A contract welding shop needs a six-axis industrial robot arm for arc welding long steel frames. It buys the machines, runs them for two shifts and pays for its own repairs. Its fitters must be able to change any motor with the arm still standing on its plinth.

The torch goes deep into corners, so its hose must not swing out and catch on the work. Frames stand all round the robot, and no direction may be out of reach. If the control fails, the three main axes must still be caught at the ends of their travel. The air carries grinding dust, spatter and some splashed water.

The shop wants a middle-priced machine: repair cost and lost hours matter more than the lowest price. The maker is a machine-building shop. Its milling machines bore accurately only up to about 120 mm, and it cannot lap gears.

| Need | Target or limit |
|---|---|
| Volume | 400 a year |
| Payload | 8 kg, centred up to 120 mm ahead of the tool face and 100 mm off its axis |
| Reach, base axis to wrist centre | 2,016 mm |
| Speed | main axes 110°/s, wrist axes 280°/s, at least |
| Repeatability | ±0.1 mm |
| Torch hose | 45 mm across |
| Torch mount | 50 mm spigot, six M5 and one 5 mm pin on a 62 mm circle |
| Wire feeder, carried on the arm | 12 kg, four M8 screws, 40 × 60 mm |
| Plinth for the foot | 560 × 560 mm |
| Mass | 270 kg at most |
| Protection | IP54 |
| Existing servo cabinet, 400 V | size 24 B power connector, 12-pin M23 data connector |

# The design

**What the stretched arm weighs on its shoulder**

The worst steady load comes with the arm held out about level. My mass estimates, with their distances from the shoulder, are:

- link arm: 27 kg at 0.34 m
- elbow: 31 kg at 0.77 m
- forearm and wrist: 20 kg at 1.40 m
- head: 4 kg at 1.84 m
- payload: 8 kg at 2.06 m
- feeder: 12 kg at 0.60 m

That is 92 kg m, or about 900 N m. The same sum about the elbow gives 32 kg m, or about 310 N m. Masses above the elbow axis add about 11 kg m at right angles to that. With both joints at their worst angles the elbow therefore carries √(32² + 11²) = 34 kg m, or 330 N m, and the shoulder about 920 N m.

At the wrist, the payload's lever from the tilt axis is √(320² + 100²) = 335 mm. That makes 26 N m, and the head adds 4. Tool rotation carries 8 × 9.81 × 0.1 = 7.8 N m.

**Sharing out 2,016 mm**

The shoulder stands 260 mm ahead of the base axis. The link arm is 680 mm long. The forearm runs 1,062 mm to the wrist centre, 170 mm above the elbow axis. Stretched, this gives 260 + 680 + √(1,062² + 170²) = 2,015.5 mm.

**Keeping the hose off the work**

A hose strapped outside is easy to change, but it swings with every wrist move. I run it along the roll axis instead, in an acetal liner with a 58 mm bore, then through 50 mm in the head and tool flange. Everything that turns the wrist must therefore sit beside the hose.

The wrist motors could stand at the elbow and drive through concentric tubes. Those tubes and their bearings would compete with the cables for the 14.5 mm ring between the 63 mm liner and the 92 mm bore. I put both motors across the wrist, one above the hose and one below. That costs mass far out, which the shoulder has to carry.

**Three main joints without a counterbalance**

A spring balancer would relieve the shoulder, but it is another heavy wearing part. I size the drive to do without one. A 7.3 N m motor through a 161:1 cycloidal reducer at 80% efficiency gives 940 N m; the reducer itself is rated at 1,225. The elbow's 600 N m reducer would be too small here. Base and shoulder share the same motor and reducer size, which keeps the stock of spares short. The elbow has a 4.7 N m motor and the 600 N m reducer.

At 110°/s these motors turn at 110 × 161 / 6 = 2,950 rpm. Their power divided by their torque puts rated speed just above 3,000 rpm.

The reducer seats are 128 to 186 mm across, beyond accurate boring on the mills. They have 0.25 mm of room and only guide. A round dowel and a diamond pin centre each case and each carrier. The roll bearing's close 135 mm seat has to be turned on a lathe.

**Stopping a base that turns more than a circle**

To leave no dead sector I give the base 185° each way. A fixed tooth would cost the width of tooth and block, 48° together, and leave 312°. So the tooth rides on a loose steel stop that slides 31° each way in a channel before it meets a polyurethane buffer.

Shoulder and elbow strike buffers 2° beyond their range. The shoulder's are laid out for 260 J in 9 mm, so the force peaks at 2 × 260 / 0.009 = 58 kN. That sets the link arm's lug at 58 × 48 mm at its root.

**Three small drives round a hole**

Roll: a motor hangs under the forearm. A 20:1 planetary gearbox and 15:60 bevels turn a hollow shaft, 80:1 in all. 0.85 × 80 × 0.8 = 54 N m, and I rate it at 50 against the 30 needed.

Tilt: a belt drives a 100:1 strain-wave unit rated at 34 N m. A bearing in the other cheek supports the head's far side.

Tool rotation: a second strain-wave unit with a 50 mm bore would put more mass at the very end. I use a 3:1 belt, 2:1 bevels and an 18:72 spur pair, 24:1 in all and rated at 10 N m. The large spur gear is split, and its halves are clamped turned against each other to leave 0.03 mm of play. Gear lapping goes to an outside firm.

**Castings for 400 arms a year**

Links of welded plate would need many fixtures, and die-casting tools for pieces this large would be hard to pay back at 400 a year. Sand castings suit the volume, and cores give closed box sections. They need draft, and 3 to 4 mm of stock on most machined faces.

The links are A356 aluminium, heat-treated to T6 by the foundry. The base is ductile iron, since its mass does not move. Shafts and gears are steel, and the lands that seals run on are ground. The belt covers are vacuum-formed ABS, one shape for both sides.

**Cables that roll, bend and twist**

Twelve motor and resolver cables run in one conduit. It rolls round the pedestal inside the drum, then loops over shoulder and elbow with 700 and 1,005 mm free. The wrist cables part at four sealed sockets on the elbow. From there, short harnesses take up the roll axis's twist round the liner, so they can be replaced without touching the main conduit.

**Building and repairing it**

The base is anchored first, then reducer, column and motors go on. The link arm follows, then the elbow, built on the bench. Next come the roll drive, the extension tube and the finished wrist. Cables, liner, oil and covers come last.

Every motor comes out without parting an arm joint. The arm must be propped first, because each brake sits inside its motor, and the shoulder, elbow and roll drives must be drained. A makeshift prop can slip, so shoulder and elbow each need a bolted locking bar, laid out for twice the 920 and 330 N m, as my masses are estimates. The roll motor's screws also hold its gearbox, which has to be seated again on its shim. The wrist motors also need cover, belt and pulley off. A gauge pin at each axis restores its zero afterwards.

**Check against the brief**

- Payload: to be tested. By estimate the steady torques are within their ratings: 920 of 940 N m at the shoulder, 330 of 600 at the elbow, 30 of 50 in roll, 30 of 34 in tilt, 7.8 of 10 at the tool. But the shoulder's 2% is less than the likely error of my masses, so its load must be summed again from the model's volumes; above 940 N m it needs a stronger motor.
- Reach: 2,015.5 mm, met to the nearest millimetre, with no dead sector.
- Speed: met by gearing, with 2,950 rpm at the main motors and 280 × 100 / 6 = 4,670 at the tilt motor, rated for about 6,000. The axes are set to at least 125°/s and 315°/s. The main motors run above rated speed there, so full load at those settings is to be tested.
- Repeatability: to be tested. The roll gearbox's 3 arcmin becomes 0.75 at the joint, or 0.07 mm at 320 mm from the roll axis. The main joints govern, though: at 2,016 mm, 0.1 mm is only 0.17 arcmin, so their reducers' scatter must be summed first.
- Hose: it passes, with 2.5 mm a side in the head. At the full 140° of tilt, though, a plain arc into the head's ring, 128 mm ahead of the tilt axis, has a radius of only 128 / tan 70° = 47 mm. A 45 mm hose can hardly take that. The buyer must give its least bend radius R; tilt must then be limited to about 2 arctan(128 / R), and tested with the hose in place.
- Torch mount, feeder screws and cabinet connectors: met in size, by a 50 mm bore, six M5 and a 5 mm hole on 62 mm; four M8 at 40 × 60 mm; size 24 B and 12-pin M23. Pin layouts must still be compared with the cabinet's.
- Plinth: met; the base stands on 502 × 500 mm. The connection boxes overhang behind, above the floor.
- Mass: met by sum. The volumes of the made pieces and the weights of the bought ones give 239 kg, and I allow 6 for cables, conduit, oil and paint. That is the stated 245 kg, 25 under the limit. The first arm has yet to be weighed.
- IP54: to be tested. The drum keeps a 3 mm running gap under the column, so boxes, plugs and joints are sealed one by one. Spatter may burn through the ABS belt covers; unless trials clear them, they must be aluminium.
- End stops: not yet met. Fully stretched at its set 130°/s, the arm carries about 290 J by my masses, more than the 260 J laid out for the shoulder's buffers. At 260 J the lug's nominal bending stress is 68 MPa, but I estimate 160 MPa locally, and 185 in a corner of the column's ear, against a yield of 165. A hard crash may mark the ear. The same sum gives the base about 410 J and the elbow 75, against 370 and 65 laid out, and each motor's spinning rotor adds its own share, about 60 J at the shoulder by its size. A motor that keeps driving adds its push: at the base's peak of 2,400 N m, on a stop 0.123 m out, that is 2,400 / 0.123 × 0.028 = 550 J over the buffer's 28 mm. All three joints need buffers that take all this and the arm's weight, and metal behind them, the ear above all, that stays below yield; that may cost shoulder and elbow some travel. All three must then be tested.
- Motor changes on the plinth: not yet met, for want of the locking bars. A motor can fail in any pose, so how far each bar must adjust, and where the castings can take its screws, has still to be worked out. Their fit and hold must then be tested.
- Volume and price: the processes suit 400 a year; not costed, so price and repair cost have still to be summed.
- Life in two shifts: not shown; it has to be worked out for reducers, bearings, belts and cables.

The conduit is the main weak spot. Its loops are tight for its size, and it rubs on the rim of the link arm's upper opening. That is not yet solved: the loops must be laid out wider, to the conduit's permitted radius, and it must be inspected in service. As it carries 400 V cables, a spiral sleeve of polyamide, 3 mm thick, is to take the rubbing at that rim. The opening lies 456 to 643 mm along from the conduit's holder in the link arm. The sleeve covers the conduit from 350 to 800 mm, to allow for its slack, and is tied to it at both ends. That makes 48.5 mm across, in an opening at least 66 mm wide. A worn sleeve winds off without a cable being unplugged. How long it lasts in the wider loop is to be tested.

To the buyer: the model that follows still has the old end stops, the old conduit loops and the full 140° of tilt, and no locking bars or conduit sleeve. These changes hold up its release.

design.py (build123d, millimetres) builds the pieces and their assembly, and ends with product, the parts list, where each made piece names the folder of its shop programs. Its other words: bodies: what moves as one, the first standing still; joins: how the copies of a body hold; joints: a tree, each at 0 in the pose drawn; stops: copies that meet at the end of a range; couples: gears, screws, belts and cables; followers: pushed along until they touch; order: each copy with the way it comes from, and how far; show: about six seconds of the product at work; stands: false if it is held, hung or bolted down; mounted: what a wall, door or bench holds; pushed: stays until it is moved on; yearly: how many are made in a year; spec: the ratings, loads, sizes and flows of such a product; drives: what moves each axis; tools: tool points with their payload; unit: two parts of one bought reducer or screw; harnesses: wires and cables with their ends, holds and runs, cut to length. Part 1 of 5:

FILE: design.py
"""Six-axis hollow-wrist arc-welding robot, long arm: 8 kg at 2,016 mm.

Each link has its own frame: x forward, y to the robot's left, z up.
"""

import math
from bisect import bisect
from collections import namedtuple
from functools import cache
from itertools import accumulate, repeat

from build123d import *


# ---------------------------------------------------------------- axes
SHOULDER_X, SHOULDER_Z = 260, 675
LINK_LENGTH = 680
ELBOW_OFFSET = 170
FOREARM_LENGTH = 1062
HEAD_LENGTH = 200
POSE = {"A1": 55, "A2": -120, "A3": 104, "A4": -42, "A5": 25, "A6": 0}
RANGE = {"A1": (-185, 185), "A2": (-155, 35), "A3": (-120, 154), "A4": (-165, 165), "A5": (-140, 140)}
MASTERED_AT = {"A2": -135, "A3": 90}  # A1, A5 and A6 at 0, and A4 with its lug straight down
OVERRUN = 2  # degrees from the controller's limit to the hard stop

# ---------------------------------------------------------------- fits and standard sizes
DRAFT, STOCK, GABLE = 1.5, 3, 4  # on castings; GABLE is the stock at the parting, on a face across it
LEAD_IN, BLEND = 0.5, 5
SLIP, WIDE_SLIP = 0.04, 0.15  # taken off a spigot's diameter; the second from 120 across, where a face is milled
PILOT_SLIP = 0.02  # off the ground pilots of motors and reducers; the motors' seats are bored
SEAT_ROOM = 0.25  # the reducers' seats are too wide to bore: they only guide, and two dowels centre each case and carrier
GEAR_SLIP = 0.01  # off the ground pilot that centres the A6 gear's halves
SEAL_LEAD = 20  # degrees, on the nose that opens a shaft seal's lip
GROUND_SHIM, SHIM = 1, 0.5  # behind the bevel gears of A4 and A6; each is chosen at assembly, to set its mesh
BEARING_PROUD = 2  # a crossed roller bearing stands out of its seat and centres its cap
NIP = 0.3  # left open under a cap or flange, so that its screws clamp the bearing's ring, also one at the low end of its width
HUB_PROUD = 0.5  # a hub stands beyond its shaft, so that the end screw clamps it
FOAM, FOAM_GAP = 3, 2  # gaskets of closed-cell foam: as cut, and as their lid or cover squeezes them
AIR = 0.5  # between the fixed and the turning parts of a bought unit
PITCH = {3: 0.5, 4: 0.7, 5: 0.8, 6: 1, 8: 1.25, 10: 1.5, 12: 1.75, 16: 2}  # ISO 261
CLEARANCE = {3: 3.4, 4: 4.5, 5: 5.5, 6: 6.6, 8: 9, 10: 11, 12: 13.5, 20: 22}  # ISO 273
CAP_HEAD = {3: (5.5, 2.5), 4: (7, 3), 5: (8.5, 4), 6: (10, 5), 8: (13, 6), 10: (16, 8), 12: (18, 10)}  # ISO 4762: head, key
BUTTON_HEAD = {4: (7.6, 2.2, 2.5), 5: (9.5, 2.75, 3), 6: (10.5, 3.3, 4)}  # ISO 7380: head, height, key
COUNTERBORE = {3: 6, 4: 8, 5: 10, 6: 11, 10: 17}
Key = namedtuple("Key", "width height length sunk")
KEY = {8: Key(2, 2, 14, 1.2), 9: Key(3, 3, 16, 1.8), 10: Key(3, 3, 12, 1.8), 14: Key(5, 5, 12, 3), 19: Key(6, 6, 28, 3.5), 24: Key(8, 7, 25, 4)}  # DIN 6885 A
Ring = namedtuple("Ring", "bore outside width")
END_WASHER = Ring(4.3, 12, 1)  # ISO 7093
WASHER = {8: Ring(8.4, 16, 1.6), 10: Ring(10.5, 20, 2), 12: Ring(13, 24, 2.5)}  # ISO 7089, hardened to 300 HV
LOCK_WASHER = Ring(5.3, 10, 1)  # DIN 6798 A, pressed
Gear = namedtuple("Gear", "module teeth start end")
Bevels = namedtuple("Bevels", "module teeth face hubs")
BACKLASH = 0.06  # of the module, off each spur gear's teeth
LAPPED_PLAY = 0.01  # left in a bevel mesh that is set at assembly
SPLIT_PLAY = 0.03  # left in the A6 spur mesh; 0.03 of eccentricity takes 0.022 of it

# ---------------------------------------------------------------- bought drives
# Motors, reducers, bevel gears and the slim seals are made to the robot maker's order: these are sizes of their class, not of one catalogue
Motor = namedtuple("Motor", "square length flange pilot circle screw shaft shaft_length sockets")
Socket = namedtuple("Socket", "plug across along way")
Plug = namedtuple("Plug", "thread outside length")
M23, M17, M12 = Plug(23, 27, 62), Plug(17, 21, 50), Plug(12, 16, 40)  # IEC 61076 circular plugs, 1 mm pitch
PLUG_GRIP = 7
MAIN_MOTOR = Motor(130, 212, 14, 100, 145, 8, 24, 36, (Socket(M23, 0, 140, (0, 1, 0)), Socket(M17, 0, 178, (0, 1, 0))))  # short shaft end to DIN 748
ELBOW_MOTOR = Motor(110, 180, 12, 95, 130, 8, 19, 44, (Socket(M23, 0, 112, (0, 1, 0)), Socket(M17, 0, 148, (0, 1, 0))))
ROLL_MOTOR = Motor(72, 182, 8, 60, 75, 5, 14, 30, (Socket(M17, 12, 164, (0, 0, -1)), Socket(M17, -12, 164, (0, 0, -1))))
WRIST_MOTOR = Motor(55, 146, 7, 40, 63, 4, 9, 24, (Socket(M12, 10, 130, (0, 0, -1)), Socket(M12, -10, 130, (0, 0, -1))))
PILOT_HEIGHT = 2.5
Reducer = namedtuple("Reducer", "flange pilot length flange_top seat carrier bore case_circle case_count case_screw out_circle out_screw planets")
MAIN_REDUCER = Reducer(221, 186, 80, 28, 52, 160, 42, 204, 16, 10, 138, 12, (14, 32))  # the spur planets lie between these depths behind the output face
ELBOW_REDUCER = Reducer(183, 150, 70, 24, 44, 128, 42, 167, 12, 8, 104, 10, (10, 28))
CARRIER_PROUD, CARRIER_SCREWS, BIG_DOWEL, CASE_DOWEL = 5, 8, 10, 8
DIAMOND_LAND, DIAMOND_SLIP, DIAMOND_PRESS, DIAMOND_FLANK = 1, 0.05, 0.02, 30  # of two dowels that stand far apart, the second is a diamond pin: it yields along the line to the first
O_RING_CORD, O_RING_GROOVE, O_RING_AT = 3, (2.4, 3.5), 12
HUB_RING_D, HUB_GROOVE = 83, (2.3, 4)  # the O-ring between a carrier and its hub: mean diameter; depth, width
CAP_RING_CORD, CAP_RECESS = 1.5, (0.9, 1.9)  # the O-ring round a bearing, under its cap; depth, width
SEAL_PRESS, LIP_PRESS = 0.2, 0.4  # on the diameter
MOTOR_WALL, OIL_ROOM = 30, 4
INPUT_SEAL, INPUT_SEAL_AT, INPUT_PASSAGE = Ring(40, 62, 7), 18, 50
INPUT_GEAR_AT, INPUT_NECK, INPUT_WEB, INPUT_PINION = 8, 8, 4, Gear(1.5, 14, 0, 18)
BONDED_SEAL = Ring(6.7, 11, 1)  # under the input gear's screw: it keeps the oil out of the motor
Stop = namedtuple("Stop", "buffer thread stud lug_half")
BUFFER_HEIGHT, A2_STOP, A3_STOP = 30, Stop(40, 10, 12, 24), Stop(30, 8, 12, 18)  # they take 260 J in 9 mm, and 65 J in 6 mm
OIL_PLUG, PORT_DEPTH, MAIN_PORT_AT, ELBOW_PORT_AT = (10, 8), 13, 27, 25  # DIN 906 M10 x 1
# The mastering probe screws onto a gauge cartridge and pushes its sprung pin into a V notch on the joint's other side
GAUGE_THREAD, GAUGE_STUD, GAUGE_HEX, GAUGE_COLLAR, GAUGE_HEIGHT, PROBE_THREAD = 8, 11, 13, 8, 18, (10, 1)
GAUGE_PIN_D, GAUGE_PLAY, GAUGE_TIP, GAUGE_REACH, SPOT_D = 3, 0.03, 21.5, 25, 20  # tip and notched face: from the cartridge's seat
GAUGE_ROOM, GAUGE_FLOOR, GAUGE_SPRING, GAUGE_CLIP = 6.5, 4, Ring(4.2, 5, 10), Ring(2.3, 6, 0.6)  # the clip to DIN 6799
NOTCH_DEPTH, NOTCH_LENGTH, POST_D, POST_LENGTH, POST_SUNK, POST_PRESS = 1, 6, 10, 56, 11, 0.04
CONDUIT_D = 42.5
HOLDER_WIDTH, HOLDER_LENGTH, HOLDER_CENTRE, HOLDER_FLOOR = 52, 22, 33, 5
TIE_MOUNT, TIE_FLOOR, TIE_BOSS_R = (10, 16, 8), 2, 11

# ---------------------------------------------------------------- base
FOOT_WIDTH, FOOT_CORNER, FOOT_HEIGHT, FOOT_EDGE = 500, 70, 38, 9
ANCHOR_RADIUS, ANCHOR_SEAT_Z = 243, 31
ANCHOR_POCKET, POCKET_SLOPE, POCKET_BLEND = [(218, -38, 24), (300, -56, 8), (300, 56, 8), (218, 38, 24)], 20, 3  # open to the foot's corner
PEDESTAL_R, PEDESTAL_TOP = 142, 330
PEDESTAL = [(0, 30), (154, 30), (154, FOOT_HEIGHT), (147.2, 43, 8), (PEDESTAL_R, PEDESTAL_TOP)]
PEDESTAL_ROOM = [(192, 0), (188, 22, 8), (134, 22, 14), (129, 282, 25), (0, 284)]
RIM_INSIDE, RIM_TOP, RIM_ARC, RIM_SCREW_Z, RIM_SCREW_ANGLES = 202, 57, (18, 150), 48, (105, 140)
NECK_X, NECK_HALF, NECK_TOP = -224, 85, 184
DRUM_R, DRUM_SHEET, DRUM_TOP = 210, 3.04, 381
DRUM_SPLIT, DRUM_LAP, DRUM_NOTCH = 3, 6, 25  # degrees
LAP_SCREWS = [(0, 120), (0, 295), (186, 240), (186, 340)]  # angle, height
FOOT_PIN_D, FOOT_PIN_R, FOOT_PIN_ANGLE = 12, 232, 106
A1_DRAIN_ANGLE = 11 * 360 / MAIN_REDUCER.case_count  # midway between two of the reducer's case screws
NECK_STOCK, NECK_WALL, NOTCH_TOP = 5.5, 36, NECK_TOP + 2
CLINCH_HOLE, LAP_HOLE, RIM_HOLE, EARTH_BOLT_Z = 6.4, 6, 7, 20
BOX_SIZE, BOX_DEPTH, BOX_WALL, BOX_FLOOR, BOX_CORNER, BOX_BOSS = (154, 170), 100, 5, 7, 10, 14
BOX_Y, BOX_Z, BOX_ENTRY_X, BOX_ENTRY_D = 78, 127, 42, 40
FLOOR_BOSS, GROMMET_PRESS, GROMMET_RIM = (12, 6), 2, (48, 3)
# Each cable has a hole of its own size in its box's grommet, which the entry squeezes shut round the jackets: diameter, radius, angle
GROMMET_HOLES = {"Motor": {"A1": (8.1, 12.5, 285), "A2": (8.1, 12.5, 225), "A3": (7.2, 12.5, 345), "A4": (6.5, 12.5, 165), "A5": (6.5, 12.5, 45), "A6": (6.5, 12.5, 105),
                           "column": (4.2, 4, 255), "link": (4.2, 4, 15), "arm": (4.2, 4, 135)},
                 "Data": {f"J{number}": (5.7, 10, 60 * number - 30) for number in range(1, 7)}}
BOX_SCREWS = [(x, y) for x in (12, 58) for y in (-45, 45)]
LID_SHEET, LID_SCREW_IN, LID_SPACER = 6.35, 8, Ring(4.3, 7, FOAM_GAP)
X30_CUTOUT, X30_FLANGE, X30_SCREWS, X30_HEIGHT = (36, 112), (44, 140, 5), (32, 130), 29  # size 24 B bulkhead housing
X31_CUTOUT, X31_FLANGE, X31_SCREWS, X31_HEIGHT = 20, (30, 30, 3), (22, 22), 22  # M23 panel socket
INSERT_DEPTH = 14
EARTH_BAR, BAR_SCREWS, BAR_WAYS, BAR_PITCH, BAR_HOLE = (10, 134, 9), 122, 16, 6.5, 4.5
BOARD_SIZE, BOARD_X, BOARD_STANDOFF, BOARD_HOLE = (80, 132, 1.6), -25, 8, 3.2
BOARD_SCREWS = [(x, y) for x in (-35, 35) for y in (-61, 0, 61)]
RESOLVER_SOCKETS, DATA_SOCKET = [(-27, 21.4 * (2.5 - k)) for k in range(6)], (20, 60)
LOOP_R = 174  # the A1 conduit's circle
# A1's stop: the column's block pushes the trailing stop along a channel onto a buffer, which takes 370 J in 28 mm
CHANNEL_R, CHANNEL_WIDTH, CHANNEL_DEPTH, CHANNEL_ARC = 123, 22, 28, 88
SLIDER_ARC, TOOTH_ARC, BLOCK_ARC = 24, 6, 18  # degrees to each side
SLIDER_TRAVEL = RANGE["A1"][1] + OVERRUN + BLOCK_ARC + TOOTH_ARC - 180
SLIDER_WIDTH, SLIDER_BODY, SLIDER_HEIGHT, STOP_CORNER = 21.4, 31, 83, 1.5
TRACK_WIDTH, TRACK_DEPTH = 30, 2  # milled under the column's disc: the block's seat, and the tooth's way
A1_BUFFER_SHEET, A1_BUFFER_PRESS = 25, 0.5
BLOCK_HEIGHT, BLOCK_GRIP, BLOCK_SCREW_ANGLE, BLOCK_DOWEL_ANGLE, BLOCK_PAD = 50, 36, 13, 4, (32, 422)  # the pad's width and top
A1_GAUGE, A1_RIB_R = (140, 212), 9  # radius, angle

# ---------------------------------------------------------------- rotating column
A1_FACE = PEDESTAL_TOP + MAIN_REDUCER.seat
A1_MOTOR_Z = A1_FACE + MOTOR_WALL
DISC_R, DISC_UNDER, DISC_TOP, DISC_EDGE = 258, 384, 400, 8
SPIGOT_DEPTH, COLUMN_BOSS_R = 3, 92
COWL = [(0, 395), (141, 395), (141, DISC_TOP), (127, 406, 12), (114, 480, 150), (101, 700), (0, 700)]
COWL_Z, COWL_SLOPE, WELL_R = 578, 47, 90
COWL_NOTCH = (24, 526)  # for the A1 motor's sockets
# height, rear, front, right, left, fullness
COLUMN_ROWS = [(394, -20, 198, -98, 96, 4), (450, 0, 240, -86, 80, 4), (510, 25, 288, -63, 58, 4), (560, 50, 326, -46, 40, 4),
               (620, 70, 352, -37, 21, 4), (680, 84, 362, -35, 17, 4), (730, 132, 346, -34, 16, 4), (772, 196, 310, -33, 15, 4)]
COLUMN_WALL, COLUMN_ROOM = 14, (418, 548)
COLUMN_RECESS, RECESS_Y = (194, 425, 518), -36  # in the right flank's front corner: rear, bottom, top; floor
RING_RIB, RING_RIB_Y = (140, 222, 280, 14), -66  # under the A2 ring: radius, from, to, width
LINK_Y = -92  # output faces of the A2 and A3 reducers
A2_SEAT_Y = LINK_Y + MAIN_REDUCER.seat
A2_MOTOR_Y = LINK_Y + MAIN_REDUCER.length + OIL_ROOM + MOTOR_WALL
RING_R, RING_EDGE, COLUMN_BLENDS = 122, 8, (10, 6)
CABLE_SLOT, CABLE_SLOT_WIDTH = (88, 140), 62
UPPER_HOLDER_ANGLE, LOWER_HOLDER_ANGLE, DISC_HOLDER_ANGLE, DISC_HOLDER_R = 58, 112, 200, 170
COLUMN_EARTH = (215, 218)  # radius, angle
# For transport, with A2 at -155 and A3 at 154, four swivel eye bolts M16 in the disc hang from a lifting cross 1 m wide; they come out before the robot runs
EYE_THREAD, EYE_R, EYE_ANGLES, EYE_BOSS_D, EYE_SEAT_Z = 16, 228, (56, 124, 236, 315), 42, 412
COLUMN_TIE = (120, 78, 498)  # radius, angle, height
A1_FILLER_AT, A1_FILLER_SLOPE, A1_FILLER_D, A2_FILLER_ANGLE, A2_DRAIN_R = (0, 126.5, 414), 15, 8, 45, 86
A2_MOTOR_FLAT_D, COLUMN_SCREWS_SUNK, A2_GAUGE_BOSS = 188, 15.5, 22
A2_STOP_R, A2_STOP_Y, A2_LUG_ANGLE, A2_LUG_WIDTH, A2_LUG_HEIGHT = 138, -67, -8, 48, 46
EAR, EAR_R, EAR_END_Y = [(101, 0, 3), (160, 0, 3), (124, 62, 10), (46, 51, 3), (83, 34, 60)], 172, -88  # along the struck face, and behind it

# ---------------------------------------------------------------- link arm: x toward A3, z outward from the reducers' faces
LINK_PARTING = 44
# along, its two edges, inner and outer face, fullness outside and inside
LINK_ROWS = [(-106, -106, 106, 1, 64, (4, 8)), (4, -106, 106, 1, 90, (4, 8)), (130, -84, 84, 12, 136, (5, 5)), (340, -74, 74, 26, 148, (6, 4)),
             (560, -68, 68, 14, 134, (5, 5)), (676, -77, 77, 1, 82, (4, 8)), (757, -77, 77, 1, 60, (4, 8))]
LINK_WALL, LINK_ROOM, LINK_FLOOR = 9, (60, 625), 22
LOWER_OPENING, UPPER_OPENING = [(0, 0, 83), (84, 0, 40)], [(LINK_LENGTH, 0, 64), (596, 0, 33)]
LINK_HUB_R, LINK_BLEND = (96, 73), 3
LINK_HOLDER_X, LINK_HOLDER_Z = 104, 66  # above this one holder the conduit lies free in the link arm, where it twists and takes up slack as A3 turns
# The A2 buffers' lug takes 58 kN: it stands on a spur of the hub, over a thick floor and a cross rib from wall to wall
LUG_SPUR_R, LUG_SPUR_Z, LUG_HEEL, LUG_BLEND = (70, 48), 1, 10, 6
LUG_BACKING = [(92, 0), (92, 34, 4), (108, 34, 8), (109, 54, 5), (137, 54, 5), (138, 34, 8), (176, 34, 30), (250, 22), (250, 0)]  # along, height
A3_STOP_R, A3_STOP_Y, A3_BLOCK_HEIGHT, A3_BLOCK_ANGLE, A3_BLOCK_BACK, A3_BLOCK_BEVEL = 108, -74, 34, 170, 140, 120

# ---------------------------------------------------------------- arm housing: origin on A3
A3_SEAT_Y = LINK_Y + ELBOW_REDUCER.seat
A3_MOTOR_Y = LINK_Y + ELBOW_REDUCER.length + OIL_ROOM + MOTOR_WALL
BARREL_R, BARREL_END, MOTOR_WELL_R = 95, 62, 78
A4_HOUSING_X, A4_R = 115, 80
DOME_BORE, DOME_MOUTH = 92, -48
# along, half width, bottom, top, height of the widest place, fullness below it
DOME_ROWS = [(-52, 26, 30, 112, 74, 1.8), (-30, 43, 30, 156, 104, 1.5), (-5, 54, 30, 196, 134, 1.3), (22, 64, 30, 224, 154, 1.3),
             (55, 74, 34, 242, 166, 1.3), (80, 78.5, 52, 248, 169, 1.45), (100, 80, 85, 250, 170, 1.9), (120, 80, 90, 250, 170, 2)]
PAD_X, PAD_Z, PAD_WIDTH, PAD_THICK, PAD_WEB, PAD_CUT = (-112, -46), 112, 84, 18, 22, 15  # for the wire feeder
PAD_SCREWS = [(x, y) for x in (-100, -60) for y in (-30, 30)]
A3_GAUGE_R, A3_GAUGE_SPOT, A3_PORT_ANGLES = 112, 32, (180, 235)
A3_LUG_OUT, A3_LUG_Y = 123, -90
PLUG_PAD_AT, PLUG_PAD = (70, 84, ELBOW_OFFSET), (62, 44)  # carries the wrist harness's sockets and two earth lugs
BRACKET_LEGS, BRACKET_WALL, BRACKET_LENGTH, BRACKET_X = (30, 60), 3, 50, 30
BRACKET_SCREWS, ARM_EARTHS = [(12, y) for y in (-11, 11)], [(-16, y) for y in (-11, 11)]
WRIST_SOCKETS = {("A5", "resolver"): (-13, 22), ("A5", "motor"): (-13, 46), ("A6", "resolver"): (13, 22), ("A6", "motor"): (13, 46)}
ARM_TIE = (-30, 82)  # holds the sockets' cables on the A4 housing: angle, height
SOCKET_NOSE, SOCKET_BODY, SOCKET_NUT, SOCKET_HOLE = 15, (17, 8), (17, 3), 12.2  # M12 x 1, IEC 61076
SOCKET_SHELL, SOCKET_GLAND = (16, 28), (15, 36)  # they seal the terminations and grip the cable's jacket: across, end

# ---------------------------------------------------------------- A4 drive: z along the forearm from the housing's rear face
A4_LENGTH, A4_APEX, A4_DROP = 135, 76, 122  # the motor hangs under the apex of the bevel gears
A4_BEVELS, A4_PINION_SPAN, A4_RING_SPAN, A4_RING_CIRCLE = Bevels(2, (15, 60), 8, (24, 125)), (54, 72), (16, 28), 119
A4_BEARING, A4_REAR_SEAL, A4_FRONT_SEAL = Ring(110, 135, 12), Ring(100, 110, 6), Ring(120, 132, 7)
A4_BORE, A4_CHAMBER, A4_CHAMBER_Z, A4_SHOULDER, A4_COLLAR = 92, 127, 54, 117, 125
A4_NOSE, A4_SPIGOT, A4_SPIGOT_GROOVE, A4_GROOVE_AT = 5, 6, (1.1, 2), 2.5  # off the seals' lands; the flange's reach into the shaft, and its O-ring's groove
A4_TIE_CIRCLE, A4_TIE_COUNT, A4_HUB_CIRCLE, A4_DOWEL_CIRCLE = 147, 9, 100.5, 124
A4_HUB_COUNT, A4_RING_COUNT, A4_DOWEL_ANGLES, A4_PINION_ROOM = 12, 12, (10, 170), 40
GEARBOX_D, GEARBOX_LENGTH, GEARBOX_FLANGE, GEARBOX_RATIO = 60, 49, 18, 20
GEARBOX_JOURNAL, GEARBOX_CARRIER, GEARBOX_SUN = A4_BEVELS.hubs[0], (46, -41, -20), (10, 16)
A4_PORT_PLACES, POST_BOSS = [(50, 100), (-30, 60)], 22  # filler and drain: angle, height
A4_CAP_THICK, A4_CAP_FLOOR, A4_GAP, A4_FLANGE_THICK, A4_FLANGE_R = 18, 4, 1.5, 22, 84
A4_LUG, A4_LUG_ANGLE = (94, 17), -12  # centre, radius
ELBOW_HOLDER, ELBOW_HOLDER_TURN, HOLDER_LUG = (-68, -83, 33), 52, (42, 13)  # the holder points along the conduit's loop; its lug's width and thickness
WRIST_X = -420  # the wrist's rear face, from the wrist centre
EXTENSION_Z = A4_LENGTH + A4_CAP_THICK + A4_GAP + A4_FLANGE_THICK
EXTENSION_LENGTH = FOREARM_LENGTH + WRIST_X - A4_HOUSING_X - EXTENSION_Z
TUBE_R, TUBE_COLLAR_R, TUBE_BORE, TUBE_FLANGE_R, TUBE_FLANGE, TUBE_CIRCLE = (58, 53), 61, 94, (82, 76), (16, 30), 136
JOINT_SPIGOT, JOINT_COUNT = (120, 3), 8
GUIDE, GUIDE_X, GUIDE_HOLE_D, GUIDE_HOLE_R, GUIDE_SLIT, REAR_PEG_ANGLE = Ring(63.5, 100, 16), 62, 13, 39, 8, 90
GUIDE_PLAY, GUIDE_TURN, SET_SCREW, SET_SCREW_SEAT = 0.2, 45, (6, 16), (6.1, 5)  # set screws peg the guides and the liner
LINER_D, LINER_WALL, LINER_REAR, LINER_SCREW = 63, 2.5, 10, (6, 45)  # fixed in the arm, from inside the dome's mouth; 58 clear for the torch hose, which it keeps off the cables

# ---------------------------------------------------------------- wrist: origin at its centre; the left side is the right one turned about x
CHEEK_IN, CHEEK_OUT = 67, 90
CHEEK = [(0, 0, 46), (-290, -56, 150), (-350, 64, 30), (-354, 18, 26), (-200, -308, -300)]
CHEEK_HEEL = (-375, 0, 7)  # brings the cheek's end down to the parting
BRIDGE, BRIDGE_BORE, BRIDGE_BLENDS = (-246, -166), 66, (14, 24)
BRIDGE_BAND, WALL_BAND = [(86, 2), (10, 50, 42), (-84, 56)], [(90, 0, 6), (36, 62, 30), (-88, 76, 22)]
FORK_WALL, FORK_TAPER = (-404, -378, -366), 0.66
COVER_HEIGHT, COVER_WALL, COVER_EDGE, COVER_DRAFT = 20.5, 2.5, 15, 4
COVER_GASKET_WIDTH = 4
COVER_SCREWS = [(-64, 10), (-222, 44), (-350, 24)]
CHEEK_POCKET, CHEEK_POCKET_DEPTH = [(-100, 12, 21), (-184, 30, 24)], 14
WRIST_MOTOR_Y, WRIST_MOTOR_Z, MOTOR_SLIDE, MOTOR_BAY = 79, 62, 3, (82, 32)
TENSION_PLATE, TENSION_POCKET_DEPTH = (54, 4.76, 38), 4.8  # square, thickness, bore
BELT_PITCH, BELT_WIDTH, BELT_Y, BELT_BACK, BELT_LAND = 3, 9, 97, 0.8, 0.38  # HTD 3M
BELT_TOOTH, PULLEY_GROOVE = (0.9, 0.5, 1.1), (1.1, 0.8, 1.3)  # half widths at root and tip, depth
Belt = namedtuple("Belt", "teeth driven driver")
A5_BELT, A6_BELT = Belt(244, 30, 30), Belt(263, 72, 24)
PULLEY_Y, PULLEY_LENGTH, PULLEY_FACE, PULLEY_RIM, PULLEY_HUB = 84, 19.5, 10.6, 1.2, 18
A5_BODY, A5_FLANGE, A5_SEAT_Y, A5_CIRCLE, A5_RATIO = 68, (84, 6), 77, 76, 100  # strain wave unit
A5_OUTPUT, A5_OUTPUT_Y, A5_OUTPUT_CIRCLE, A5_OUTPUT_COUNT, A5_CASE_COUNT, A5_OUTPUT_WALL = 48, 62, 22, 5, 12, 9
A5_NOSE, A5_SHAFT, A5_DOWEL, A5_DOWEL_CIRCLE = (32, 88), 10, 5, 38
A5_NOSE_BEARING, A5_TAIL_BEARING, A5_BEARING_Y = Ring(12, 24, 6), Ring(6, 13, 5), (81, 68)  # they carry the unit's input shaft and the belt's pull
A5_GAUGE_R, FORK_EARTH = 57, (-300, 78, 7)  # the earth lug lies on the left cheek's edge
SUPPORT_BEARING, SUPPORT_Y, SUPPORT_FLOAT = Ring(50, 65, 7), 76, 0.4
SUPPORT_SEAL, SUPPORT_SEAL_Y, SUPPORT_MOUTH, TRUNNION_NOSE = Ring(50, 60, 5), 70, 53, 3.6
CROSS_SEAL, SPACER_NOSE = Ring(12, 19, 3), 1.5  # between the cross shaft's bearings, on their spacer
TRUNNION_END, TRUNNION_COLLAR, TRUNNION_CIRCLE, TRUNNION_ANGLES = 87, 55, 40, (60, 120, 240, 300)
CROSS_BEARING, CROSS_BEARING_Y, CROSS_CLIP = Ring(8, 19, 6), (67, 78), Ring(16, 20, 1)
CROSS_COLLAR, CROSS_NOSE, CROSS_PIN, CROSS_PIN_Y = 11, 6, Ring(1.2, 2, 10), 63.3  # the pin to ISO 8752

# ---------------------------------------------------------------- swivel head
HEAD_HALF, HOSE_BORE, HEAD_HUB_R = 65, 50, 33
HEAD_ARM = [(0, 0, HEAD_HUB_R), (168, 0, 20)]
HEAD_CROWN = [(0, -40), (70, -40), (70, 30, 200), (61, 178, 14), (44, 183), (0, 183)]
HEAD_RING_R, HEAD_RING = 52, (128, 184)
# The A6 gear is split: at the tightest place of a whole turn its halves are turned against each other until 0.03 of play is left, and clamped so
A6_GEAR, A6_SPLIT_GEAR, A6_PINION = Gear(1, 72, 154, 164), Gear(1, 72, 164, 174), Gear(1, 18, 154, 174)
A6_GAUGE_X, A6_HUB_X, A6_HUB_D, A6_PORT_X, SPLIT_DOWEL, SPLIT_DOWEL_ANGLE = 142, 135, 54, 162, 3, 50
A6_HUB_NOSE, FLANGE_NOSE = 2, 3  # off the diameter, for the seals' lips; the hub has two such steps
LAY_Y = A6_GEAR.module * (A6_GEAR.teeth + A6_PINION.teeth) / 2
A6_BEVELS, BEVEL_ROOM = Bevels(1, (15, 30), 5, (12, 17)), 32
LAY_BEARING, FLOATING_BEARING, LAY_BEARING_X, LAY_CLIP = Ring(12, 24, 6), Ring(12, 21, 5), (22, 146), Ring(20, 25.2, 1.2)
LAY_NOSE, LAY_SHOULDER, BEVEL_X = 10, 14.5, 6
LAY_SLEEVE = (15, 1.4)  # tube and wall
SEALING_CAP, REAR_CAP_X = 3, -26
A6_BEARING, A6_REAR_SEAL, A6_FRONT_SEAL, A6_CHAMBER = Ring(70, 86, 8), Ring(56, 64, 4), Ring(75, 85, 5), 80
A6_CAP_THICK, A6_CAP_CIRCLE, A6_CAP_COUNT = 12, 95, 8
TOOL_CIRCLE, TOOL_COUNT, FLANGE_SCREW_ANGLE, TOOL_DOWEL_ANGLE = 62, 6, 20, 100


# ================================================================ sketches and features
def polar(radius, angle):
    return radius * math.cos(math.radians(angle)), radius * math.sin(math.radians(angle))


def circle_of(diameter, count, first=0):
    return [polar(diameter / 2, first + 360 * k / count) for k in range(count)]


def corners(width, height, x=0):
    return [(x + i * width / 2, j * height / 2) for i, j in ((1, 1), (-1, 1), (-1, -1), (1, -1))]


def facing(origin, normal, x_dir=None):
    """A plane on a face, with its normal out of the material."""
    return Plane(origin, x_dir or ((0, 1, 0) if abs(normal[0]) == 1 else (1, 0, 0)), normal)


def radial(radius, angle, height, about=Plane.XY):
    """A plane that touches a cylinder round the normal of `about`; its x runs along the cylinder."""
    return Plane(about.location * Rot(0, 0, angle) * Plane((radius, 0, height), (0, 0, 1), (1, 0, 0)).location)


def outline(points):
    """A polygon through (x, y) or (x, y, corner radius)."""
    anticlockwise = sum(a[0] * b[1] - a[1] * b[0] for a, b in zip(points, [*points[1:], points[0]])) > 0
    with BuildSketch(mode=Mode.PRIVATE) as sketch:
        Polygon(*[p[:2] for p in points[::1 if anticlockwise else -1]], align=None)
        for x, y, *radius in points:
            if radius:
                fillet(sketch.vertices().sort_by_distance((x, y, 0))[0], radius[0])
    return sketch.sketch


def plate(width, height, corner=0, at=(0, 0)):
    return outline([(at[0] + x, at[1] + y, *([corner] if corner else [])) for x, y in corners(width, height)])


def hexagon(across):
    return outline(circle_of(across / math.cos(math.pi / 6), 6))


def wrapped(circles, grow=0):
    """The outline of a band that runs anticlockwise round circles (x, y, radius); a negative radius is a hollow."""
    circles = [(Vector(x, y), r + grow) for x, y, r in circles]
    runs = []
    for (a, ra), (b, rb) in zip(circles, circles[1:] + circles[:1]):
        normal = (b - a).normalized().rotate(Axis.Z, -math.degrees(math.acos((ra - rb) / (b - a).length)))
        runs.append((a + normal * ra, b + normal * rb))
    with BuildSketch(mode=Mode.PRIVATE) as sketch:
        with BuildLine():
            for (start, end), (following, _) in zip(runs, runs[1:] + runs[:1]):
                Line(start, end)
                TangentArc(end, following, tangent=end - start)
        make_face()
    return sketch.sketch


def arc_slot(radius, first, last, width):
    with BuildSketch(mode=Mode.PRIVATE) as sketch:
        SlotArc(Edge.make_three_point_arc(*[polar(radius, a) for a in (first, (first + last) / 2, last)]), width)
    return sketch.sketch


def sector(radius, width, first, last, corner=0):
    """A piece of a ring, with radial ends."""
    with BuildSketch(mode=Mode.PRIVATE) as sketch:
        with BuildLine():
            inner, outer = [CenterArc((0, 0), radius + side * width / 2, first, last - first) for side in (-1, 1)]
            add([inner, outer])
            Line(inner @ 0, outer @ 0)
            Line(inner @ 1, outer @ 1)
        make_face()
        if corner:
            fillet(sketch.vertices(), corner)
    return sketch.sketch


def pad(sketch, start, end, plane=Plane.XY, draft=0, edge=0, mode=Mode.ADD):
    """Extrudes a sketch between two heights over a plane; it narrows by the draft, and its far edge may be rounded."""
    with BuildPart(mode=Mode.PRIVATE) as prism:
        extrude(sketch, abs(end - start), taper=draft)
        if edge:
            fillet(prism.faces().sort_by(Axis.Z)[-1].edges(), edge)
    solid = prism.part if end > start else prism.part.mirror(Plane.XY)
    add(plane.offset(start).location * solid, mode=mode)


def ridge(sketch, half, plane=Plane.XY, edge=0, mode=Mode.ADD):
    """A pad to both sides of a parting plane, drafted each way."""
    with BuildPart(mode=Mode.PRIVATE) as both:
        for end in (half, -half):
            pad(sketch, 0, end, plane, DRAFT, edge)
    add(both.part, mode=mode)


def turned(profile, plane=Plane.XY, mode=Mode.ADD):
    """Revolves a profile of (radius, height) about a plane's normal."""
    revolve(plane.location * Plane.XZ.location * outline(profile), Axis(plane.origin, plane.z_dir), mode=mode)


def rod(diameter, start, end, plane=Plane.XY, mode=Mode.ADD):
    with Locations(plane.offset((start + end) / 2)):
        Cylinder(diameter / 2, abs(end - start), mode=mode)


def stepped(start, steps, inside=False, lead=LEAD_IN):
    """The profile of a shaft or bore from its steps (diameter, end), with a lead-in on every edge that stands out."""
    way, points = -1 if inside else 1, []
    for k, (diameter, end) in enumerate(steps):
        r = diameter / 2
        proud = [not 0 <= j < len(steps) or way * (diameter - steps[j][0]) > 3 * lead for j in (k - 1, k + 1)]
        points += [(r - way * lead, start), (r, start + lead)] if proud[0] else [(r, start)]
        points += [(r, end - lead), (r - way * lead, end)] if proud[1] else [(r, end)]
        start = end
    return points


Round = namedtuple("Round", "outside inside")


def round_piece(start, outside, inside=(), lead=LEAD_IN):
    return Round(stepped(start, outside, lead=lead), stepped(start, inside, True, lead))


def nosed(piece, diameter, at, less):
    """A cone for a seal in place of the lead-in where a diameter ends; it starts so much less across, or more in a bore."""
    r, side = diameter / 2, "outside" if less > 0 else "inside"
    points = getattr(piece, side)
    edge = [k for k, (x, z) in enumerate(points) if max(abs(x - r), abs(z - at)) < LEAD_IN + 0.01]
    way = 1 if sum(points[k][1] - at for k in edge) > 0 else -1
    cone = [(r - less / 2, at), (r, at + way * round(abs(less) / 2 / math.tan(math.radians(SEAL_LEAD)), 1))][::way]
    return piece._replace(**{side: list(dict.fromkeys([*points[:edge[0]], *cone, *points[edge[-1] + 1:]]))})


def lathed(piece, plane=Plane.XY):
    inside = piece.inside or [(0, piece.outside[0][1]), (0, piece.outside[-1][1])]
    turned(piece.outside + inside[::-1], plane)


Seat = namedtuple("Seat", "plane steps")  # a stepped bore: (diameter, depth, lead-in), the widest first


def seat_profile(seat):
    profile, top = [], 0
    for diameter, depth, lead in seat.steps:
        r = diameter / 2
        profile += [(r + lead, -top), (r, -top - lead), (r, -depth)] if lead else [(r, -top), (r, -depth)]
        top = depth
    return profile


def sink(*seats):
    for seat in seats:
        turned([(0, 0), *seat_profile(seat), (0, -seat.steps[-1][1])], seat.plane, Mode.SUBTRACT)


Holes = namedtuple("Holes", "kind plane points d depth through pitch counterbore", defaults=(False, 0, None))


def tapped(plane, points, d, depth, through=False, pitch=0):
    return Holes("tap", plane, points, d, depth, through, pitch or PITCH[d])


def passing(plane, points, screw, depth, sunk=0):
    return Holes("drill", plane, points, CLEARANCE[screw], depth, True, 0, (COUNTERBORE[screw], sunk) if sunk else None)


def washered(plane, points, screw, depth, sunk):
    return passing(plane, points, screw, depth)._replace(counterbore=(WASHER[screw].outside + 1, sunk))


def dowelled(plane, points, d):
    """For half of a dowel that is two diameters long."""
    return Holes("ream", plane, points, d, d + 1)


def spot_face(holes, diameter, depth):
    return Seat(Plane(mouths(holes, depth)[0]), [(diameter, depth, 0)])


def notch(plane):
    """A V of 90 degrees along a plane's x, with the ends that a pointed cutter leaves."""
    with BuildSketch(mode=Mode.PRIVATE) as mouth:
        SlotCenterToCenter(NOTCH_LENGTH, 4 * NOTCH_DEPTH)
    pad(mouth.sketch, NOTCH_DEPTH, 0.02 - NOTCH_DEPTH, plane, 45, mode=Mode.SUBTRACT)


def drill(*patterns):
    """Cuts patterns of holes; under a blind thread the core hole goes three pitches further."""
    for holes in patterns:
        r = holes.d / 2
        profile = [(0, 0), (r, 0), (r, -holes.depth)]
        if holes.counterbore:
            wide, deep = holes.counterbore
            profile[1:2] = [(wide / 2, 0), (wide / 2, -deep), (r, -deep)]
        if holes.kind == "tap" and not holes.through:
            core = round(holes.d - holes.pitch + 0.01, 1) / 2
            profile += [(core, -holes.depth), (core, -holes.depth - 3 * holes.pitch)]
        with BuildPart(mode=Mode.PRIVATE) as cutter:
            turned([*profile, (0, profile[-1][1])])
        with Locations(*mouths(holes)):
            add(cutter.part, mode=Mode.SUBTRACT)


def mouths(holes, lift=0):
    return [holes.plane.location * Pos(x, y, lift) for x, y in holes.points]


def key_plane(shaft, middle):
    """The floor of a keyseat in a shaft along z."""
    return radial(shaft / 2 - KEY[shaft].sunk, 0, middle)


def keyseat(shaft, middle):
    with BuildSketch(mode=Mode.PRIVATE) as slot:
        SlotOverall(KEY[shaft].length, KEY[shaft].width)
    pad(slot.sketch, 0, KEY[shaft].height, key_plane(shaft, middle), mode=Mode.SUBTRACT)


def keyed_bore(shaft, start, end):
    key = KEY[shaft]
    reach = shaft / 2 - key.sunk + key.height + 0.2
    rod(shaft, start, end, mode=Mode.SUBTRACT)
    pad(plate(reach, key.width, at=(reach / 2, 0)), start, end, mode=Mode.SUBTRACT)


def flank(module, teeth, thinned):
    """An involute flank of 20 degrees from root to tip, as (radius, degrees from the tooth's middle)."""
    pitch, pressure = module * teeth / 2, math.radians(20)
    base, root, tip = pitch * math.cos(pressure), pitch - 1.25 * module, pitch + module
    half = (math.pi / 2 - thinned) / teeth + math.tan(pressure) - pressure
    radii = [root + (tip - root) * k / 5 for k in range(6)]
    rolls = [math.acos(min(base / r, 1)) for r in radii]
    return [(r, math.degrees(half - math.tan(a) + a)) for r, a in zip(radii, rolls)]


def tooth_gap(module, teeth, thinned=BACKLASH):
    """The gap between two teeth, centred on x."""
    side = [polar(r, 180 / teeth - a) for r, a in flank(module, teeth, thinned)]
    other, (tip_x, tip_y) = [(x, -y) for x, y in side], side[-1]
    with BuildSketch(mode=Mode.PRIVATE) as gap:
        with BuildLine():
            Spline(*side)
            Polyline(side[-1], (tip_x + module / 2, tip_y), (tip_x + module / 2, -tip_y), other[-1])
            Spline(*other)
            Line(other[0], side[0])
        make_face()
    return gap.sketch


def cut_teeth(gear):
    with BuildSketch(mode=Mode.PRIVATE) as gaps:
        with PolarLocations(0, gear.teeth, 180 / gear.teeth):
            add(tooth_gap(gear.module, gear.teeth))
    extrude(Pos(0, 0, gear.start) * gaps.sketch, gear.end - gear.start, mode=Mode.SUBTRACT)


def section(x, y0, y1, z0, z1, above, below, mid, slope):
    """A rounded outline across x, widest at mid, from where both halves lean in by slope."""
    y, half, edges = (y0 + y1) / 2, (y1 - y0) / 2, []
    for high, power in ((z1 - mid, above), (z0 - mid, below)):
        lean = slope * abs(high)
        turns = [k * math.pi / 400 for k in range(401)]
        rise = [math.sin(t) ** (2 / power) if 0 < k < 400 else 0 for k, t in enumerate(turns)]
        wide = [math.copysign(abs(math.cos(t)) ** (2 / power), math.cos(t)) for t in turns]
        fine = [Vector(x, y + (half - lean * r) * w, mid + high * r) for w, r in zip(wide, rise)]
        run = [0, *accumulate((b - a).length for a, b in zip(fine, fine[1:]))]
        spots = [(bisect(run, run[-1] * k / 16) - 1, run[-1] * k / 16) for k in range(1, 16)]
        points = [fine[0], *(fine[i] + (fine[i + 1] - fine[i]) * ((s - run[i]) / (run[i + 1] - run[i])) for i, s in spots), fine[-1]]
        ways = [Vector(0, -lean, way * high).normalized() * (run[-1] / 16) for way in (1, -1)]
        edges.append(Edge.make_spline(points, ways, parameters=list(range(17)), scale=False))
    return Wire(edges)


def row_at(rows, x):
    """The row at x, on curves that pass through the given rows without overshooting them."""
    rates = [[(v - u) / (b[0] - a[0]) for u, v in zip(a, b)] for a, b in zip(rows, rows[1:])]
    between = [[2 * p * q / (p + q) if p * q > 0 else 0 for p, q in zip(a, b)] for a, b in zip(rates, rates[1:])]
    slopes = [rates[0], *between, rates[-1]]
    k = min(max(bisect([r[0] for r in rows], x) - 1, 0), len(rows) - 2)
    h = rows[k + 1][0] - rows[k][0]
    t = (x - rows[k][0]) / h
    return [(1 + 2 * t) * (1 - t) ** 2 * a + t * (1 - t) ** 2 * h * p + t * t * (3 - 2 * t) * b + t * t * (t - 1) * h * q
            for a, b, p, q in zip(rows[k], rows[k + 1], slopes[k], slopes[k + 1])]


def spread(first, last, count):
    return [first + (last - first) * k / (count - 1) for k in range(count)]


def face_off(plane):
    """Takes away the stock that stands beyond a machined face."""
    split(bisect_by=plane, keep=Keep.BOTTOM)


def motor_screws(motor):
    return circle_of(motor.circle, 4, 45)


def case_screws(reducer):
    return circle_of(reducer.case_circle, reducer.case_count, 180 / reducer.case_count)


def carrier_screws(reducer):
    return circle_of(reducer.out_circle, CARRIER_SCREWS, 180 / CARRIER_SCREWS)


def carrier_dowels(plane, reducer):
    return dowelled(plane, circle_of(reducer.out_circle, 2), BIG_DOWEL)


def case_dowels(plane, reducer):
    return dowelled(plane, circle_of(reducer.case_circle, 2), CASE_DOWEL)


def cap_recess(bearing):
    return bearing.outside + 2 * CAP_RECESS[1], CAP_RECESS[0], 0


def case_seat(plane, reducer):
    return Seat(plane, [(reducer.pilot + SEAT_ROOM, reducer.length - reducer.seat + OIL_ROOM, 1)])


def carrier_seat(plane, reducer):
    return Seat(plane, [(reducer.carrier + SEAT_ROOM, SPIGOT_DEPTH, LEAD_IN)])


def hub_groove(seat):
    deep, wide = HUB_GROOVE
    turned(corners(wide, 2 * deep, HUB_RING_D / 2), seat.plane.offset(-SPIGOT_DEPTH), Mode.SUBTRACT)


def motor_seat(plane, motor):
    return Seat(plane, [(motor.pilot, SPIGOT_DEPTH, LEAD_IN), (INPUT_SEAL.outside, INPUT_SEAL_AT, 1), (INPUT_PASSAGE, MOTOR_WALL + 4, 0)])


def tie_boss(hole, height):
    turned([(0, 0), (TIE_BOSS_R, 0, 1), (TIE_BOSS_R + height / 8, -height), (0, -height)], hole.plane)


def port(plane, thread, pitch, passage, length):
    """A thread for a plug or a cartridge, and the passage behind it; a thin wall is tapped right through."""
    return [tapped(plane, [(0, 0)], thread, PORT_DEPTH, length <= PORT_DEPTH + 1, pitch), Holes("drill", plane, [(0, 0)], passage, length)]


def oil_port(plane, length, passage=OIL_PLUG[0] - 1):
    return port(plane, OIL_PLUG[0], 1, passage, length)


def side_port(radius, angle, height, face, reducer):
    return oil_port(radial(radius, angle, height, face), radius - reducer.pilot / 2 + 2)


def gauge_port(plane, length):
    return port(plane, GAUGE_THREAD, 0, GAUGE_ROOM, length)


def gauge_boss(root, radius, angle):
    return Rot(0, 0, angle) * outline([(root, -18), (radius + 12, -9, 8), (radius + 12, 9, 8), (root, 18)])


def earth_hole(plane, points):
    return tapped(plane, points, 5, 10)


# ================================================================ base
BASE_UNDER = facing((0, 0, 0), (0, 0, -1))
BASE_TOP = Plane.XY.offset(PEDESTAL_TOP)
BASE_REAR = facing((NECK_X, 0, BOX_Z), (-1, 0, 0))
BOX_PLACES = [BASE_REAR.location * Rot(0, 0, turn) * Pos(-BOX_Y, 0, 0) for turn in (0, 180)]
ANCHORS = circle_of(2 * ANCHOR_RADIUS, 3)
A1_CASE_SEAT = case_seat(BASE_TOP, MAIN_REDUCER)
A1_CASE_HOLES = tapped(BASE_TOP, case_screws(MAIN_REDUCER), MAIN_REDUCER.case_screw, 20)
A1_CASE_DOWELS = case_dowels(BASE_TOP, MAIN_REDUCER)
A1_POST_HOLE = Holes("ream", BASE_TOP, [polar(*A1_GAUGE)], POST_D, POST_SUNK + 1)
EARTH_BOLT_HOLE = tapped(facing((NECK_X, 0, EARTH_BOLT_Z), (-1, 0, 0)), [(0, 0)], 8, 16)
CHANNEL_FLOOR = PEDESTAL_TOP - CHANNEL_DEPTH
ANCHOR_HOLES = passing(Plane.XY.offset(ANCHOR_SEAT_Z), ANCHORS, 20, ANCHOR_SEAT_Z)
FOOT_PIN_HOLES = Holes("ream", BASE_UNDER, [polar(FOOT_PIN_R, side * FOOT_PIN_ANGLE) for side in (1, -1)], FOOT_PIN_D, 20)
BOX_HOLES = tapped(BASE_REAR, [(side * (x - BOX_Y), side * y) for side in (1, -1) for x, y in BOX_SCREWS], 6, 12)
NECK_ENTRIES = Holes("drill", BASE_REAR, [(side * (BOX_ENTRY_X - BOX_Y), 0) for side in (1, -1)], BOX_ENTRY_D, NECK_WALL)
RIM_HOLES = [tapped(radial(DRUM_R + DRUM_SHEET * (side < 0), side * a, RIM_SCREW_Z), [(0, 0)], 6, 14, True) for side in (1, -1) for a in RIM_SCREW_ANGLES]
A1_DRAIN = side_port(PEDESTAL_R + 1, A1_DRAIN_ANGLE, -MAIN_PORT_AT, BASE_TOP, MAIN_REDUCER)
LOWER_HOLDER_HOLE = tapped(Plane.XY.offset(FOOT_HEIGHT), [polar(LOOP_R, LOWER_HOLDER_ANGLE)], 6, 18, True)


def foot_outline():
    """A triangle of constant width."""
    centres = (FOOT_WIDTH - 2 * FOOT_CORNER) / math.sqrt(3)
    with BuildSketch(mode=Mode.PRIVATE) as sketch:
        with BuildLine():
            for angle in (0, 120, 240):
                CenterArc(polar(centres, angle), FOOT_CORNER, angle - 30, 60)
                CenterArc(polar(centres, angle), FOOT_WIDTH - FOOT_CORNER, angle + 150, 60)
        make_face()
    return sketch.sketch


def stop_channel():
    return arc_slot(CHANNEL_R, -CHANNEL_ARC, CHANNEL_ARC, CHANNEL_WIDTH)

@cache
def base_body():
    pocket_r, pocket_z = MAIN_REDUCER.pilot / 2 - STOCK, PEDESTAL_TOP - A1_CASE_SEAT.steps[0][1] + STOCK
    with BuildPart() as base:
        pad(foot_outline(), -STOCK, FOOT_HEIGHT, draft=2, edge=FOOT_EDGE)
        turned([*PEDESTAL[:-1], (PEDESTAL_R, PEDESTAL_TOP + STOCK), (pocket_r, PEDESTAL_TOP + STOCK), (pocket_r - 1, pocket_z, 4), (0, pocket_z)])
        rib = [(0, 30), (A1_RIB_R + 5.5, 30), (A1_RIB_R, PEDESTAL_TOP + STOCK), (0, PEDESTAL_TOP + STOCK)]
        turned(rib, facing((*polar(*A1_GAUGE), 0), (0, 0, 1)))  # carries the gauge post
        for side, outside in ((1, DRUM_R), (-1, DRUM_R + DRUM_SHEET)):  # rims for the drum's shells
            rim = arc_slot((outside + RIM_INSIDE) / 2, side * RIM_ARC[0], side * RIM_ARC[1], outside - RIM_INSIDE)
            pad(rim, FOOT_HEIGHT, RIM_TOP, draft=1)
        for angle in (0, 120, 240):
            pad(Rot(0, 0, angle) * outline(ANCHOR_POCKET), FOOT_HEIGHT, ANCHOR_SEAT_Z, draft=POCKET_SLOPE, edge=POCKET_BLEND, mode=Mode.SUBTRACT)
        rear = NECK_X - NECK_STOCK
        neck = [(rear, NECK_HALF, 8), (rear, -NECK_HALF, 8), (16 - RIM_INSIDE, -NECK_HALF, 8), (-RIM_INSIDE - 4, 0, 200), (16 - RIM_INSIDE, NECK_HALF, 8)]
        pad(outline(neck), -STOCK, NECK_TOP, draft=1.1)
    return base.part


def make_base_frame():
    with BuildPart() as base:
        add(base_body())
        turned([(0, 0), *PEDESTAL_ROOM], mode=Mode.SUBTRACT)
        for face in (BASE_UNDER, BASE_TOP, BASE_REAR):
            face_off(face)
        sink(A1_CASE_SEAT)
        pad(stop_channel(), CHANNEL_FLOOR, PEDESTAL_TOP, mode=Mode.SUBTRACT)
        drill(A1_CASE_HOLES, A1_CASE_DOWELS, A1_POST_HOLE, EARTH_BOLT_HOLE, ANCHOR_HOLES, FOOT_PIN_HOLES, BOX_HOLES, NECK_ENTRIES, LOWER_HOLDER_HOLE)
        drill(*RIM_HOLES, *A1_DRAIN)
    return base.part


Shell = namedtuple("Shell", "radius first last notch holes")
LEFT_SHELL = Shell(DRUM_R, DRUM_SPLIT - DRUM_LAP, 180 + DRUM_SPLIT + DRUM_LAP, (180 - DRUM_NOTCH, 180 + DRUM_NOTCH),
                   [*[(a, z, CLINCH_HOLE) for a, z in LAP_SCREWS], *[(a, RIM_SCREW_Z, RIM_HOLE) for a in RIM_SCREW_ANGLES]])
RIGHT_SHELL = Shell(DRUM_R + DRUM_SHEET, 180 + DRUM_SPLIT, 360 + DRUM_SPLIT, LEFT_SHELL.notch,
                    [*[(a or 360, z, LAP_HOLE) for a, z in LAP_SCREWS], *[(360 - a, RIM_SCREW_Z, RIM_HOLE) for a in RIM_SCREW_ANGLES]])


def drum_shell(shell):
    with BuildPart() as drum:
        with BuildSketch(Plane.XZ.rotated((0, 0, shell.first))):
            with Locations((shell.radius, FOOT_HEIGHT)):
                Rectangle(DRUM_SHEET, DRUM_TOP - FOOT_HEIGHT, align=Align.MIN)
        revolve(revolution_arc=shell.last - shell.first)
        pad(outline([(0, 0), *[polar(2 * DRUM_R, a) for a in shell.notch]]), 0, NOTCH_TOP, mode=Mode.SUBTRACT)
        for angle, height, diameter in shell.holes:
            rod(diameter, -DRUM_SHEET, 2 * DRUM_SHEET, radial(shell.radius, angle, height), Mode.SUBTRACT)
    return drum.part


def make_left_drum_shell():
    return drum_shell(LEFT_SHELL)


def make_right_drum_shell():
    return drum_shell(RIGHT_SHELL)


def stop_outline(arc):
    return sector(CHANNEL_R, SLIDER_WIDTH, -arc, arc, STOP_CORNER)


def make_trailing_stop():
    """It lies in the channel, and the column's disc over its tooth keeps it there."""
    with BuildPart() as stop:
        pad(stop_outline(SLIDER_ARC), 0, SLIDER_BODY)
        pad(stop_outline(TOOTH_ARC), SLIDER_BODY, SLIDER_HEIGHT)
    return stop.part


@cache
def make_a1_buffer():
    first = SLIDER_TRAVEL + SLIDER_ARC
    with BuildPart() as buffer:
        with BuildSketch():
            add(arc_slot(CHANNEL_R, first - 5, CHANNEL_ARC, CHANNEL_WIDTH + A1_BUFFER_PRESS))
            add(sector(CHANNEL_R, 2 * CHANNEL_WIDTH, 0, first), mode=Mode.SUBTRACT)
        extrude(amount=A1_BUFFER_SHEET)
    return buffer.part


BLOCK_UNDER = facing((0, 0, -BLOCK_HEIGHT), (0, 0, -1))
STOP_FIXING = passing(BLOCK_UNDER, [polar(CHANNEL_R, side * BLOCK_SCREW_ANGLE) for side in (1, -1)], 10, BLOCK_HEIGHT, BLOCK_HEIGHT - BLOCK_GRIP)
STOP_DOWEL_HOLES = dowelled(Plane.XY, [polar(CHANNEL_R, side * BLOCK_DOWEL_ANGLE) for side in (1, -1)], BIG_DOWEL)


def make_stop_block():
    with BuildPart() as block:
        pad(stop_outline(BLOCK_ARC), -BLOCK_HEIGHT, 0)
        drill(STOP_FIXING, STOP_DOWEL_HOLES)
    return block.part


BOX_RIM = Plane.XY.offset(BOX_DEPTH)
BOX_UNDER = facing((0, 0, 0), (0, 0, -1))
LID_SCREWS = corners(BOX_SIZE[0] - 2 * LID_SCREW_IN, BOX_SIZE[1] - 2 * LID_SCREW_IN)
LID_HOLES = tapped(BOX_RIM, LID_SCREWS, 4, 10)
BOX_FIXING = passing(BOX_UNDER, BOX_SCREWS, 6, BOX_FLOOR)
BOX_ENTRY = Holes("drill", BOX_UNDER, [(BOX_ENTRY_X, 0)], BOX_ENTRY_D, BOX_FLOOR + 1)
BOSS_TOPS = Plane.XY.offset(BOX_FLOOR + FLOOR_BOSS[1])
BOARD_HOLES = tapped(BOSS_TOPS, [(BOARD_X + x, y) for x, y in BOARD_SCREWS], 3, 7)
BAR_HOLES = tapped(BOSS_TOPS, [(BOARD_X, side * BAR_SCREWS / 2) for side in (1, -1)], 5, 8.2)


def box_outside():
    with BuildPart() as box:
        pad(plate(*BOX_SIZE, BOX_CORNER), BOX_DEPTH + STOCK, -STOCK, draft=1)
    return box.part


def box_room():
    x, y = BOX_SIZE[0] / 2 - BOX_WALL, BOX_SIZE[1] / 2 - BOX_WALL
    corner, (boss, high) = [(x, y - BOX_BOSS), (x - BOX_BOSS, y)], FLOOR_BOSS
    points = [(i * u, j * v, 6) for i, j in ((1, 1), (-1, 1), (-1, -1), (1, -1)) for u, v in corner[::i * j]]
    with BuildPart() as room:
        pad(outline(points), BOX_DEPTH + STOCK, BOX_FLOOR, draft=1, edge=3)
        with Locations(*mouths(BOARD_HOLES, -high / 2), *mouths(BAR_HOLES, -high / 2)):
            Cone(boss / 2 + 0.4, boss / 2, high, mode=Mode.SUBTRACT)
    return room.part


@cache
def make_junction_box():
    with BuildPart() as box:
        add(box_outside())
        add(box_room(), mode=Mode.SUBTRACT)
        face_off(BOX_RIM)
        face_off(BOX_UNDER)
        drill(LID_HOLES, BOX_FIXING, BOX_ENTRY, BOARD_HOLES, BAR_HOLES)
    return box.part


X30_HOLES = tapped(Plane.XY.offset(LID_SHEET), corners(*X30_SCREWS, BOX_ENTRY_X), 4, LID_SHEET, True)
X31_HOLES = tapped(Plane.XY.offset(LID_SHEET), corners(*X31_SCREWS, BOX_ENTRY_X), 3, LID_SHEET, True)


def lid(thickness, cutout, *holes, corner_hole=CLEARANCE[4]):
    with BuildPart() as part:
        with BuildSketch():
            add(plate(*BOX_SIZE, BOX_CORNER))
            add(cutout, mode=Mode.SUBTRACT)
            with Locations(*LID_SCREWS):
                Circle(corner_hole / 2, mode=Mode.SUBTRACT)
        extrude(amount=thickness)
        drill(*holes)
    return part.part


def make_motor_lid():
    return lid(LID_SHEET, plate(*X30_CUTOUT, 2, (BOX_ENTRY_X, 0)), X30_HOLES)


def make_data_lid():
    return lid(LID_SHEET, Pos(BOX_ENTRY_X, 0) * Circle(X31_CUTOUT / 2), X31_HOLES)


@cache
def make_lid_gasket():
    return lid(FOAM, Pos(0, 0, -BOX_DEPTH - STOCK) * box_room().faces().sort_by(Axis.Z)[-1], corner_hole=LID_SPACER.outside)


def make_resolver_board():
    with BuildPart() as board:
        with BuildSketch():
            Rectangle(*BOARD_SIZE[:2])
            with Locations(*BOARD_SCREWS):
                Circle(BOARD_HOLE / 2, mode=Mode.SUBTRACT)
        extrude(amount=BOARD_SIZE[2])
    return board.part


# ================================================================ rotating column
def across(x, y, z):
    """A side view: x forward, y up, the normal to the robot's right."""
    return facing((x, y, z), (0, -1, 0))


def stop_frame(plane, angle, side, back):
    """On a buffer's seat, which stands back from a lug's middle: x outward along the lug, the normal to that side."""
    return Plane(plane.location * Rot(0, 0, angle) * Pos(0, -side * back, 0) * Rot(-90 * side, 0, 0))


COLUMN_UNDER = facing((0, 0, A1_FACE - SPIGOT_DEPTH), (0, 0, -1))
DISC_BELOW, DISC_ABOVE = facing((0, 0, DISC_UNDER), (0, 0, -1)), Plane.XY.offset(DISC_TOP)
A1_MOTOR_FACE = facing((0, 0, A1_MOTOR_Z), (0, 0, 1), (0, 1, 0))
A2_CASE_FACE = across(SHOULDER_X, A2_SEAT_Y, SHOULDER_Z)
A2_MOTOR_FACE = facing((SHOULDER_X, A2_MOTOR_Y, SHOULDER_Z), (0, 1, 0), (0, 0, -1))
A2_STOPS = [(A2_LUG_ANGLE - RANGE["A2"][1] - OVERRUN, 1), (A2_LUG_ANGLE - RANGE["A2"][0] + OVERRUN, -1)]
A1_CARRIER_SEAT, A1_MOTOR_SEAT = carrier_seat(COLUMN_UNDER, MAIN_REDUCER), motor_seat(A1_MOTOR_FACE, MAIN_MOTOR)
A2_CASE_SEAT, A2_MOTOR_SEAT = case_seat(A2_CASE_FACE, MAIN_REDUCER), motor_seat(A2_MOTOR_FACE, MAIN_MOTOR)
A1_MOTOR_FLAT = Seat(A1_MOTOR_FACE.offset(STOCK + 1), [(2 * WELL_R - 4, STOCK + 1, 0)])
A2_CASE_FLAT = Seat(A2_CASE_FACE.offset(STOCK + 5), [(MAIN_REDUCER.flange + 5, STOCK + 5, 0)])
A2_MOTOR_FLAT = Seat(A2_MOTOR_FACE.offset(STOCK + 11), [(A2_MOTOR_FLAT_D, STOCK + 11, 0)])
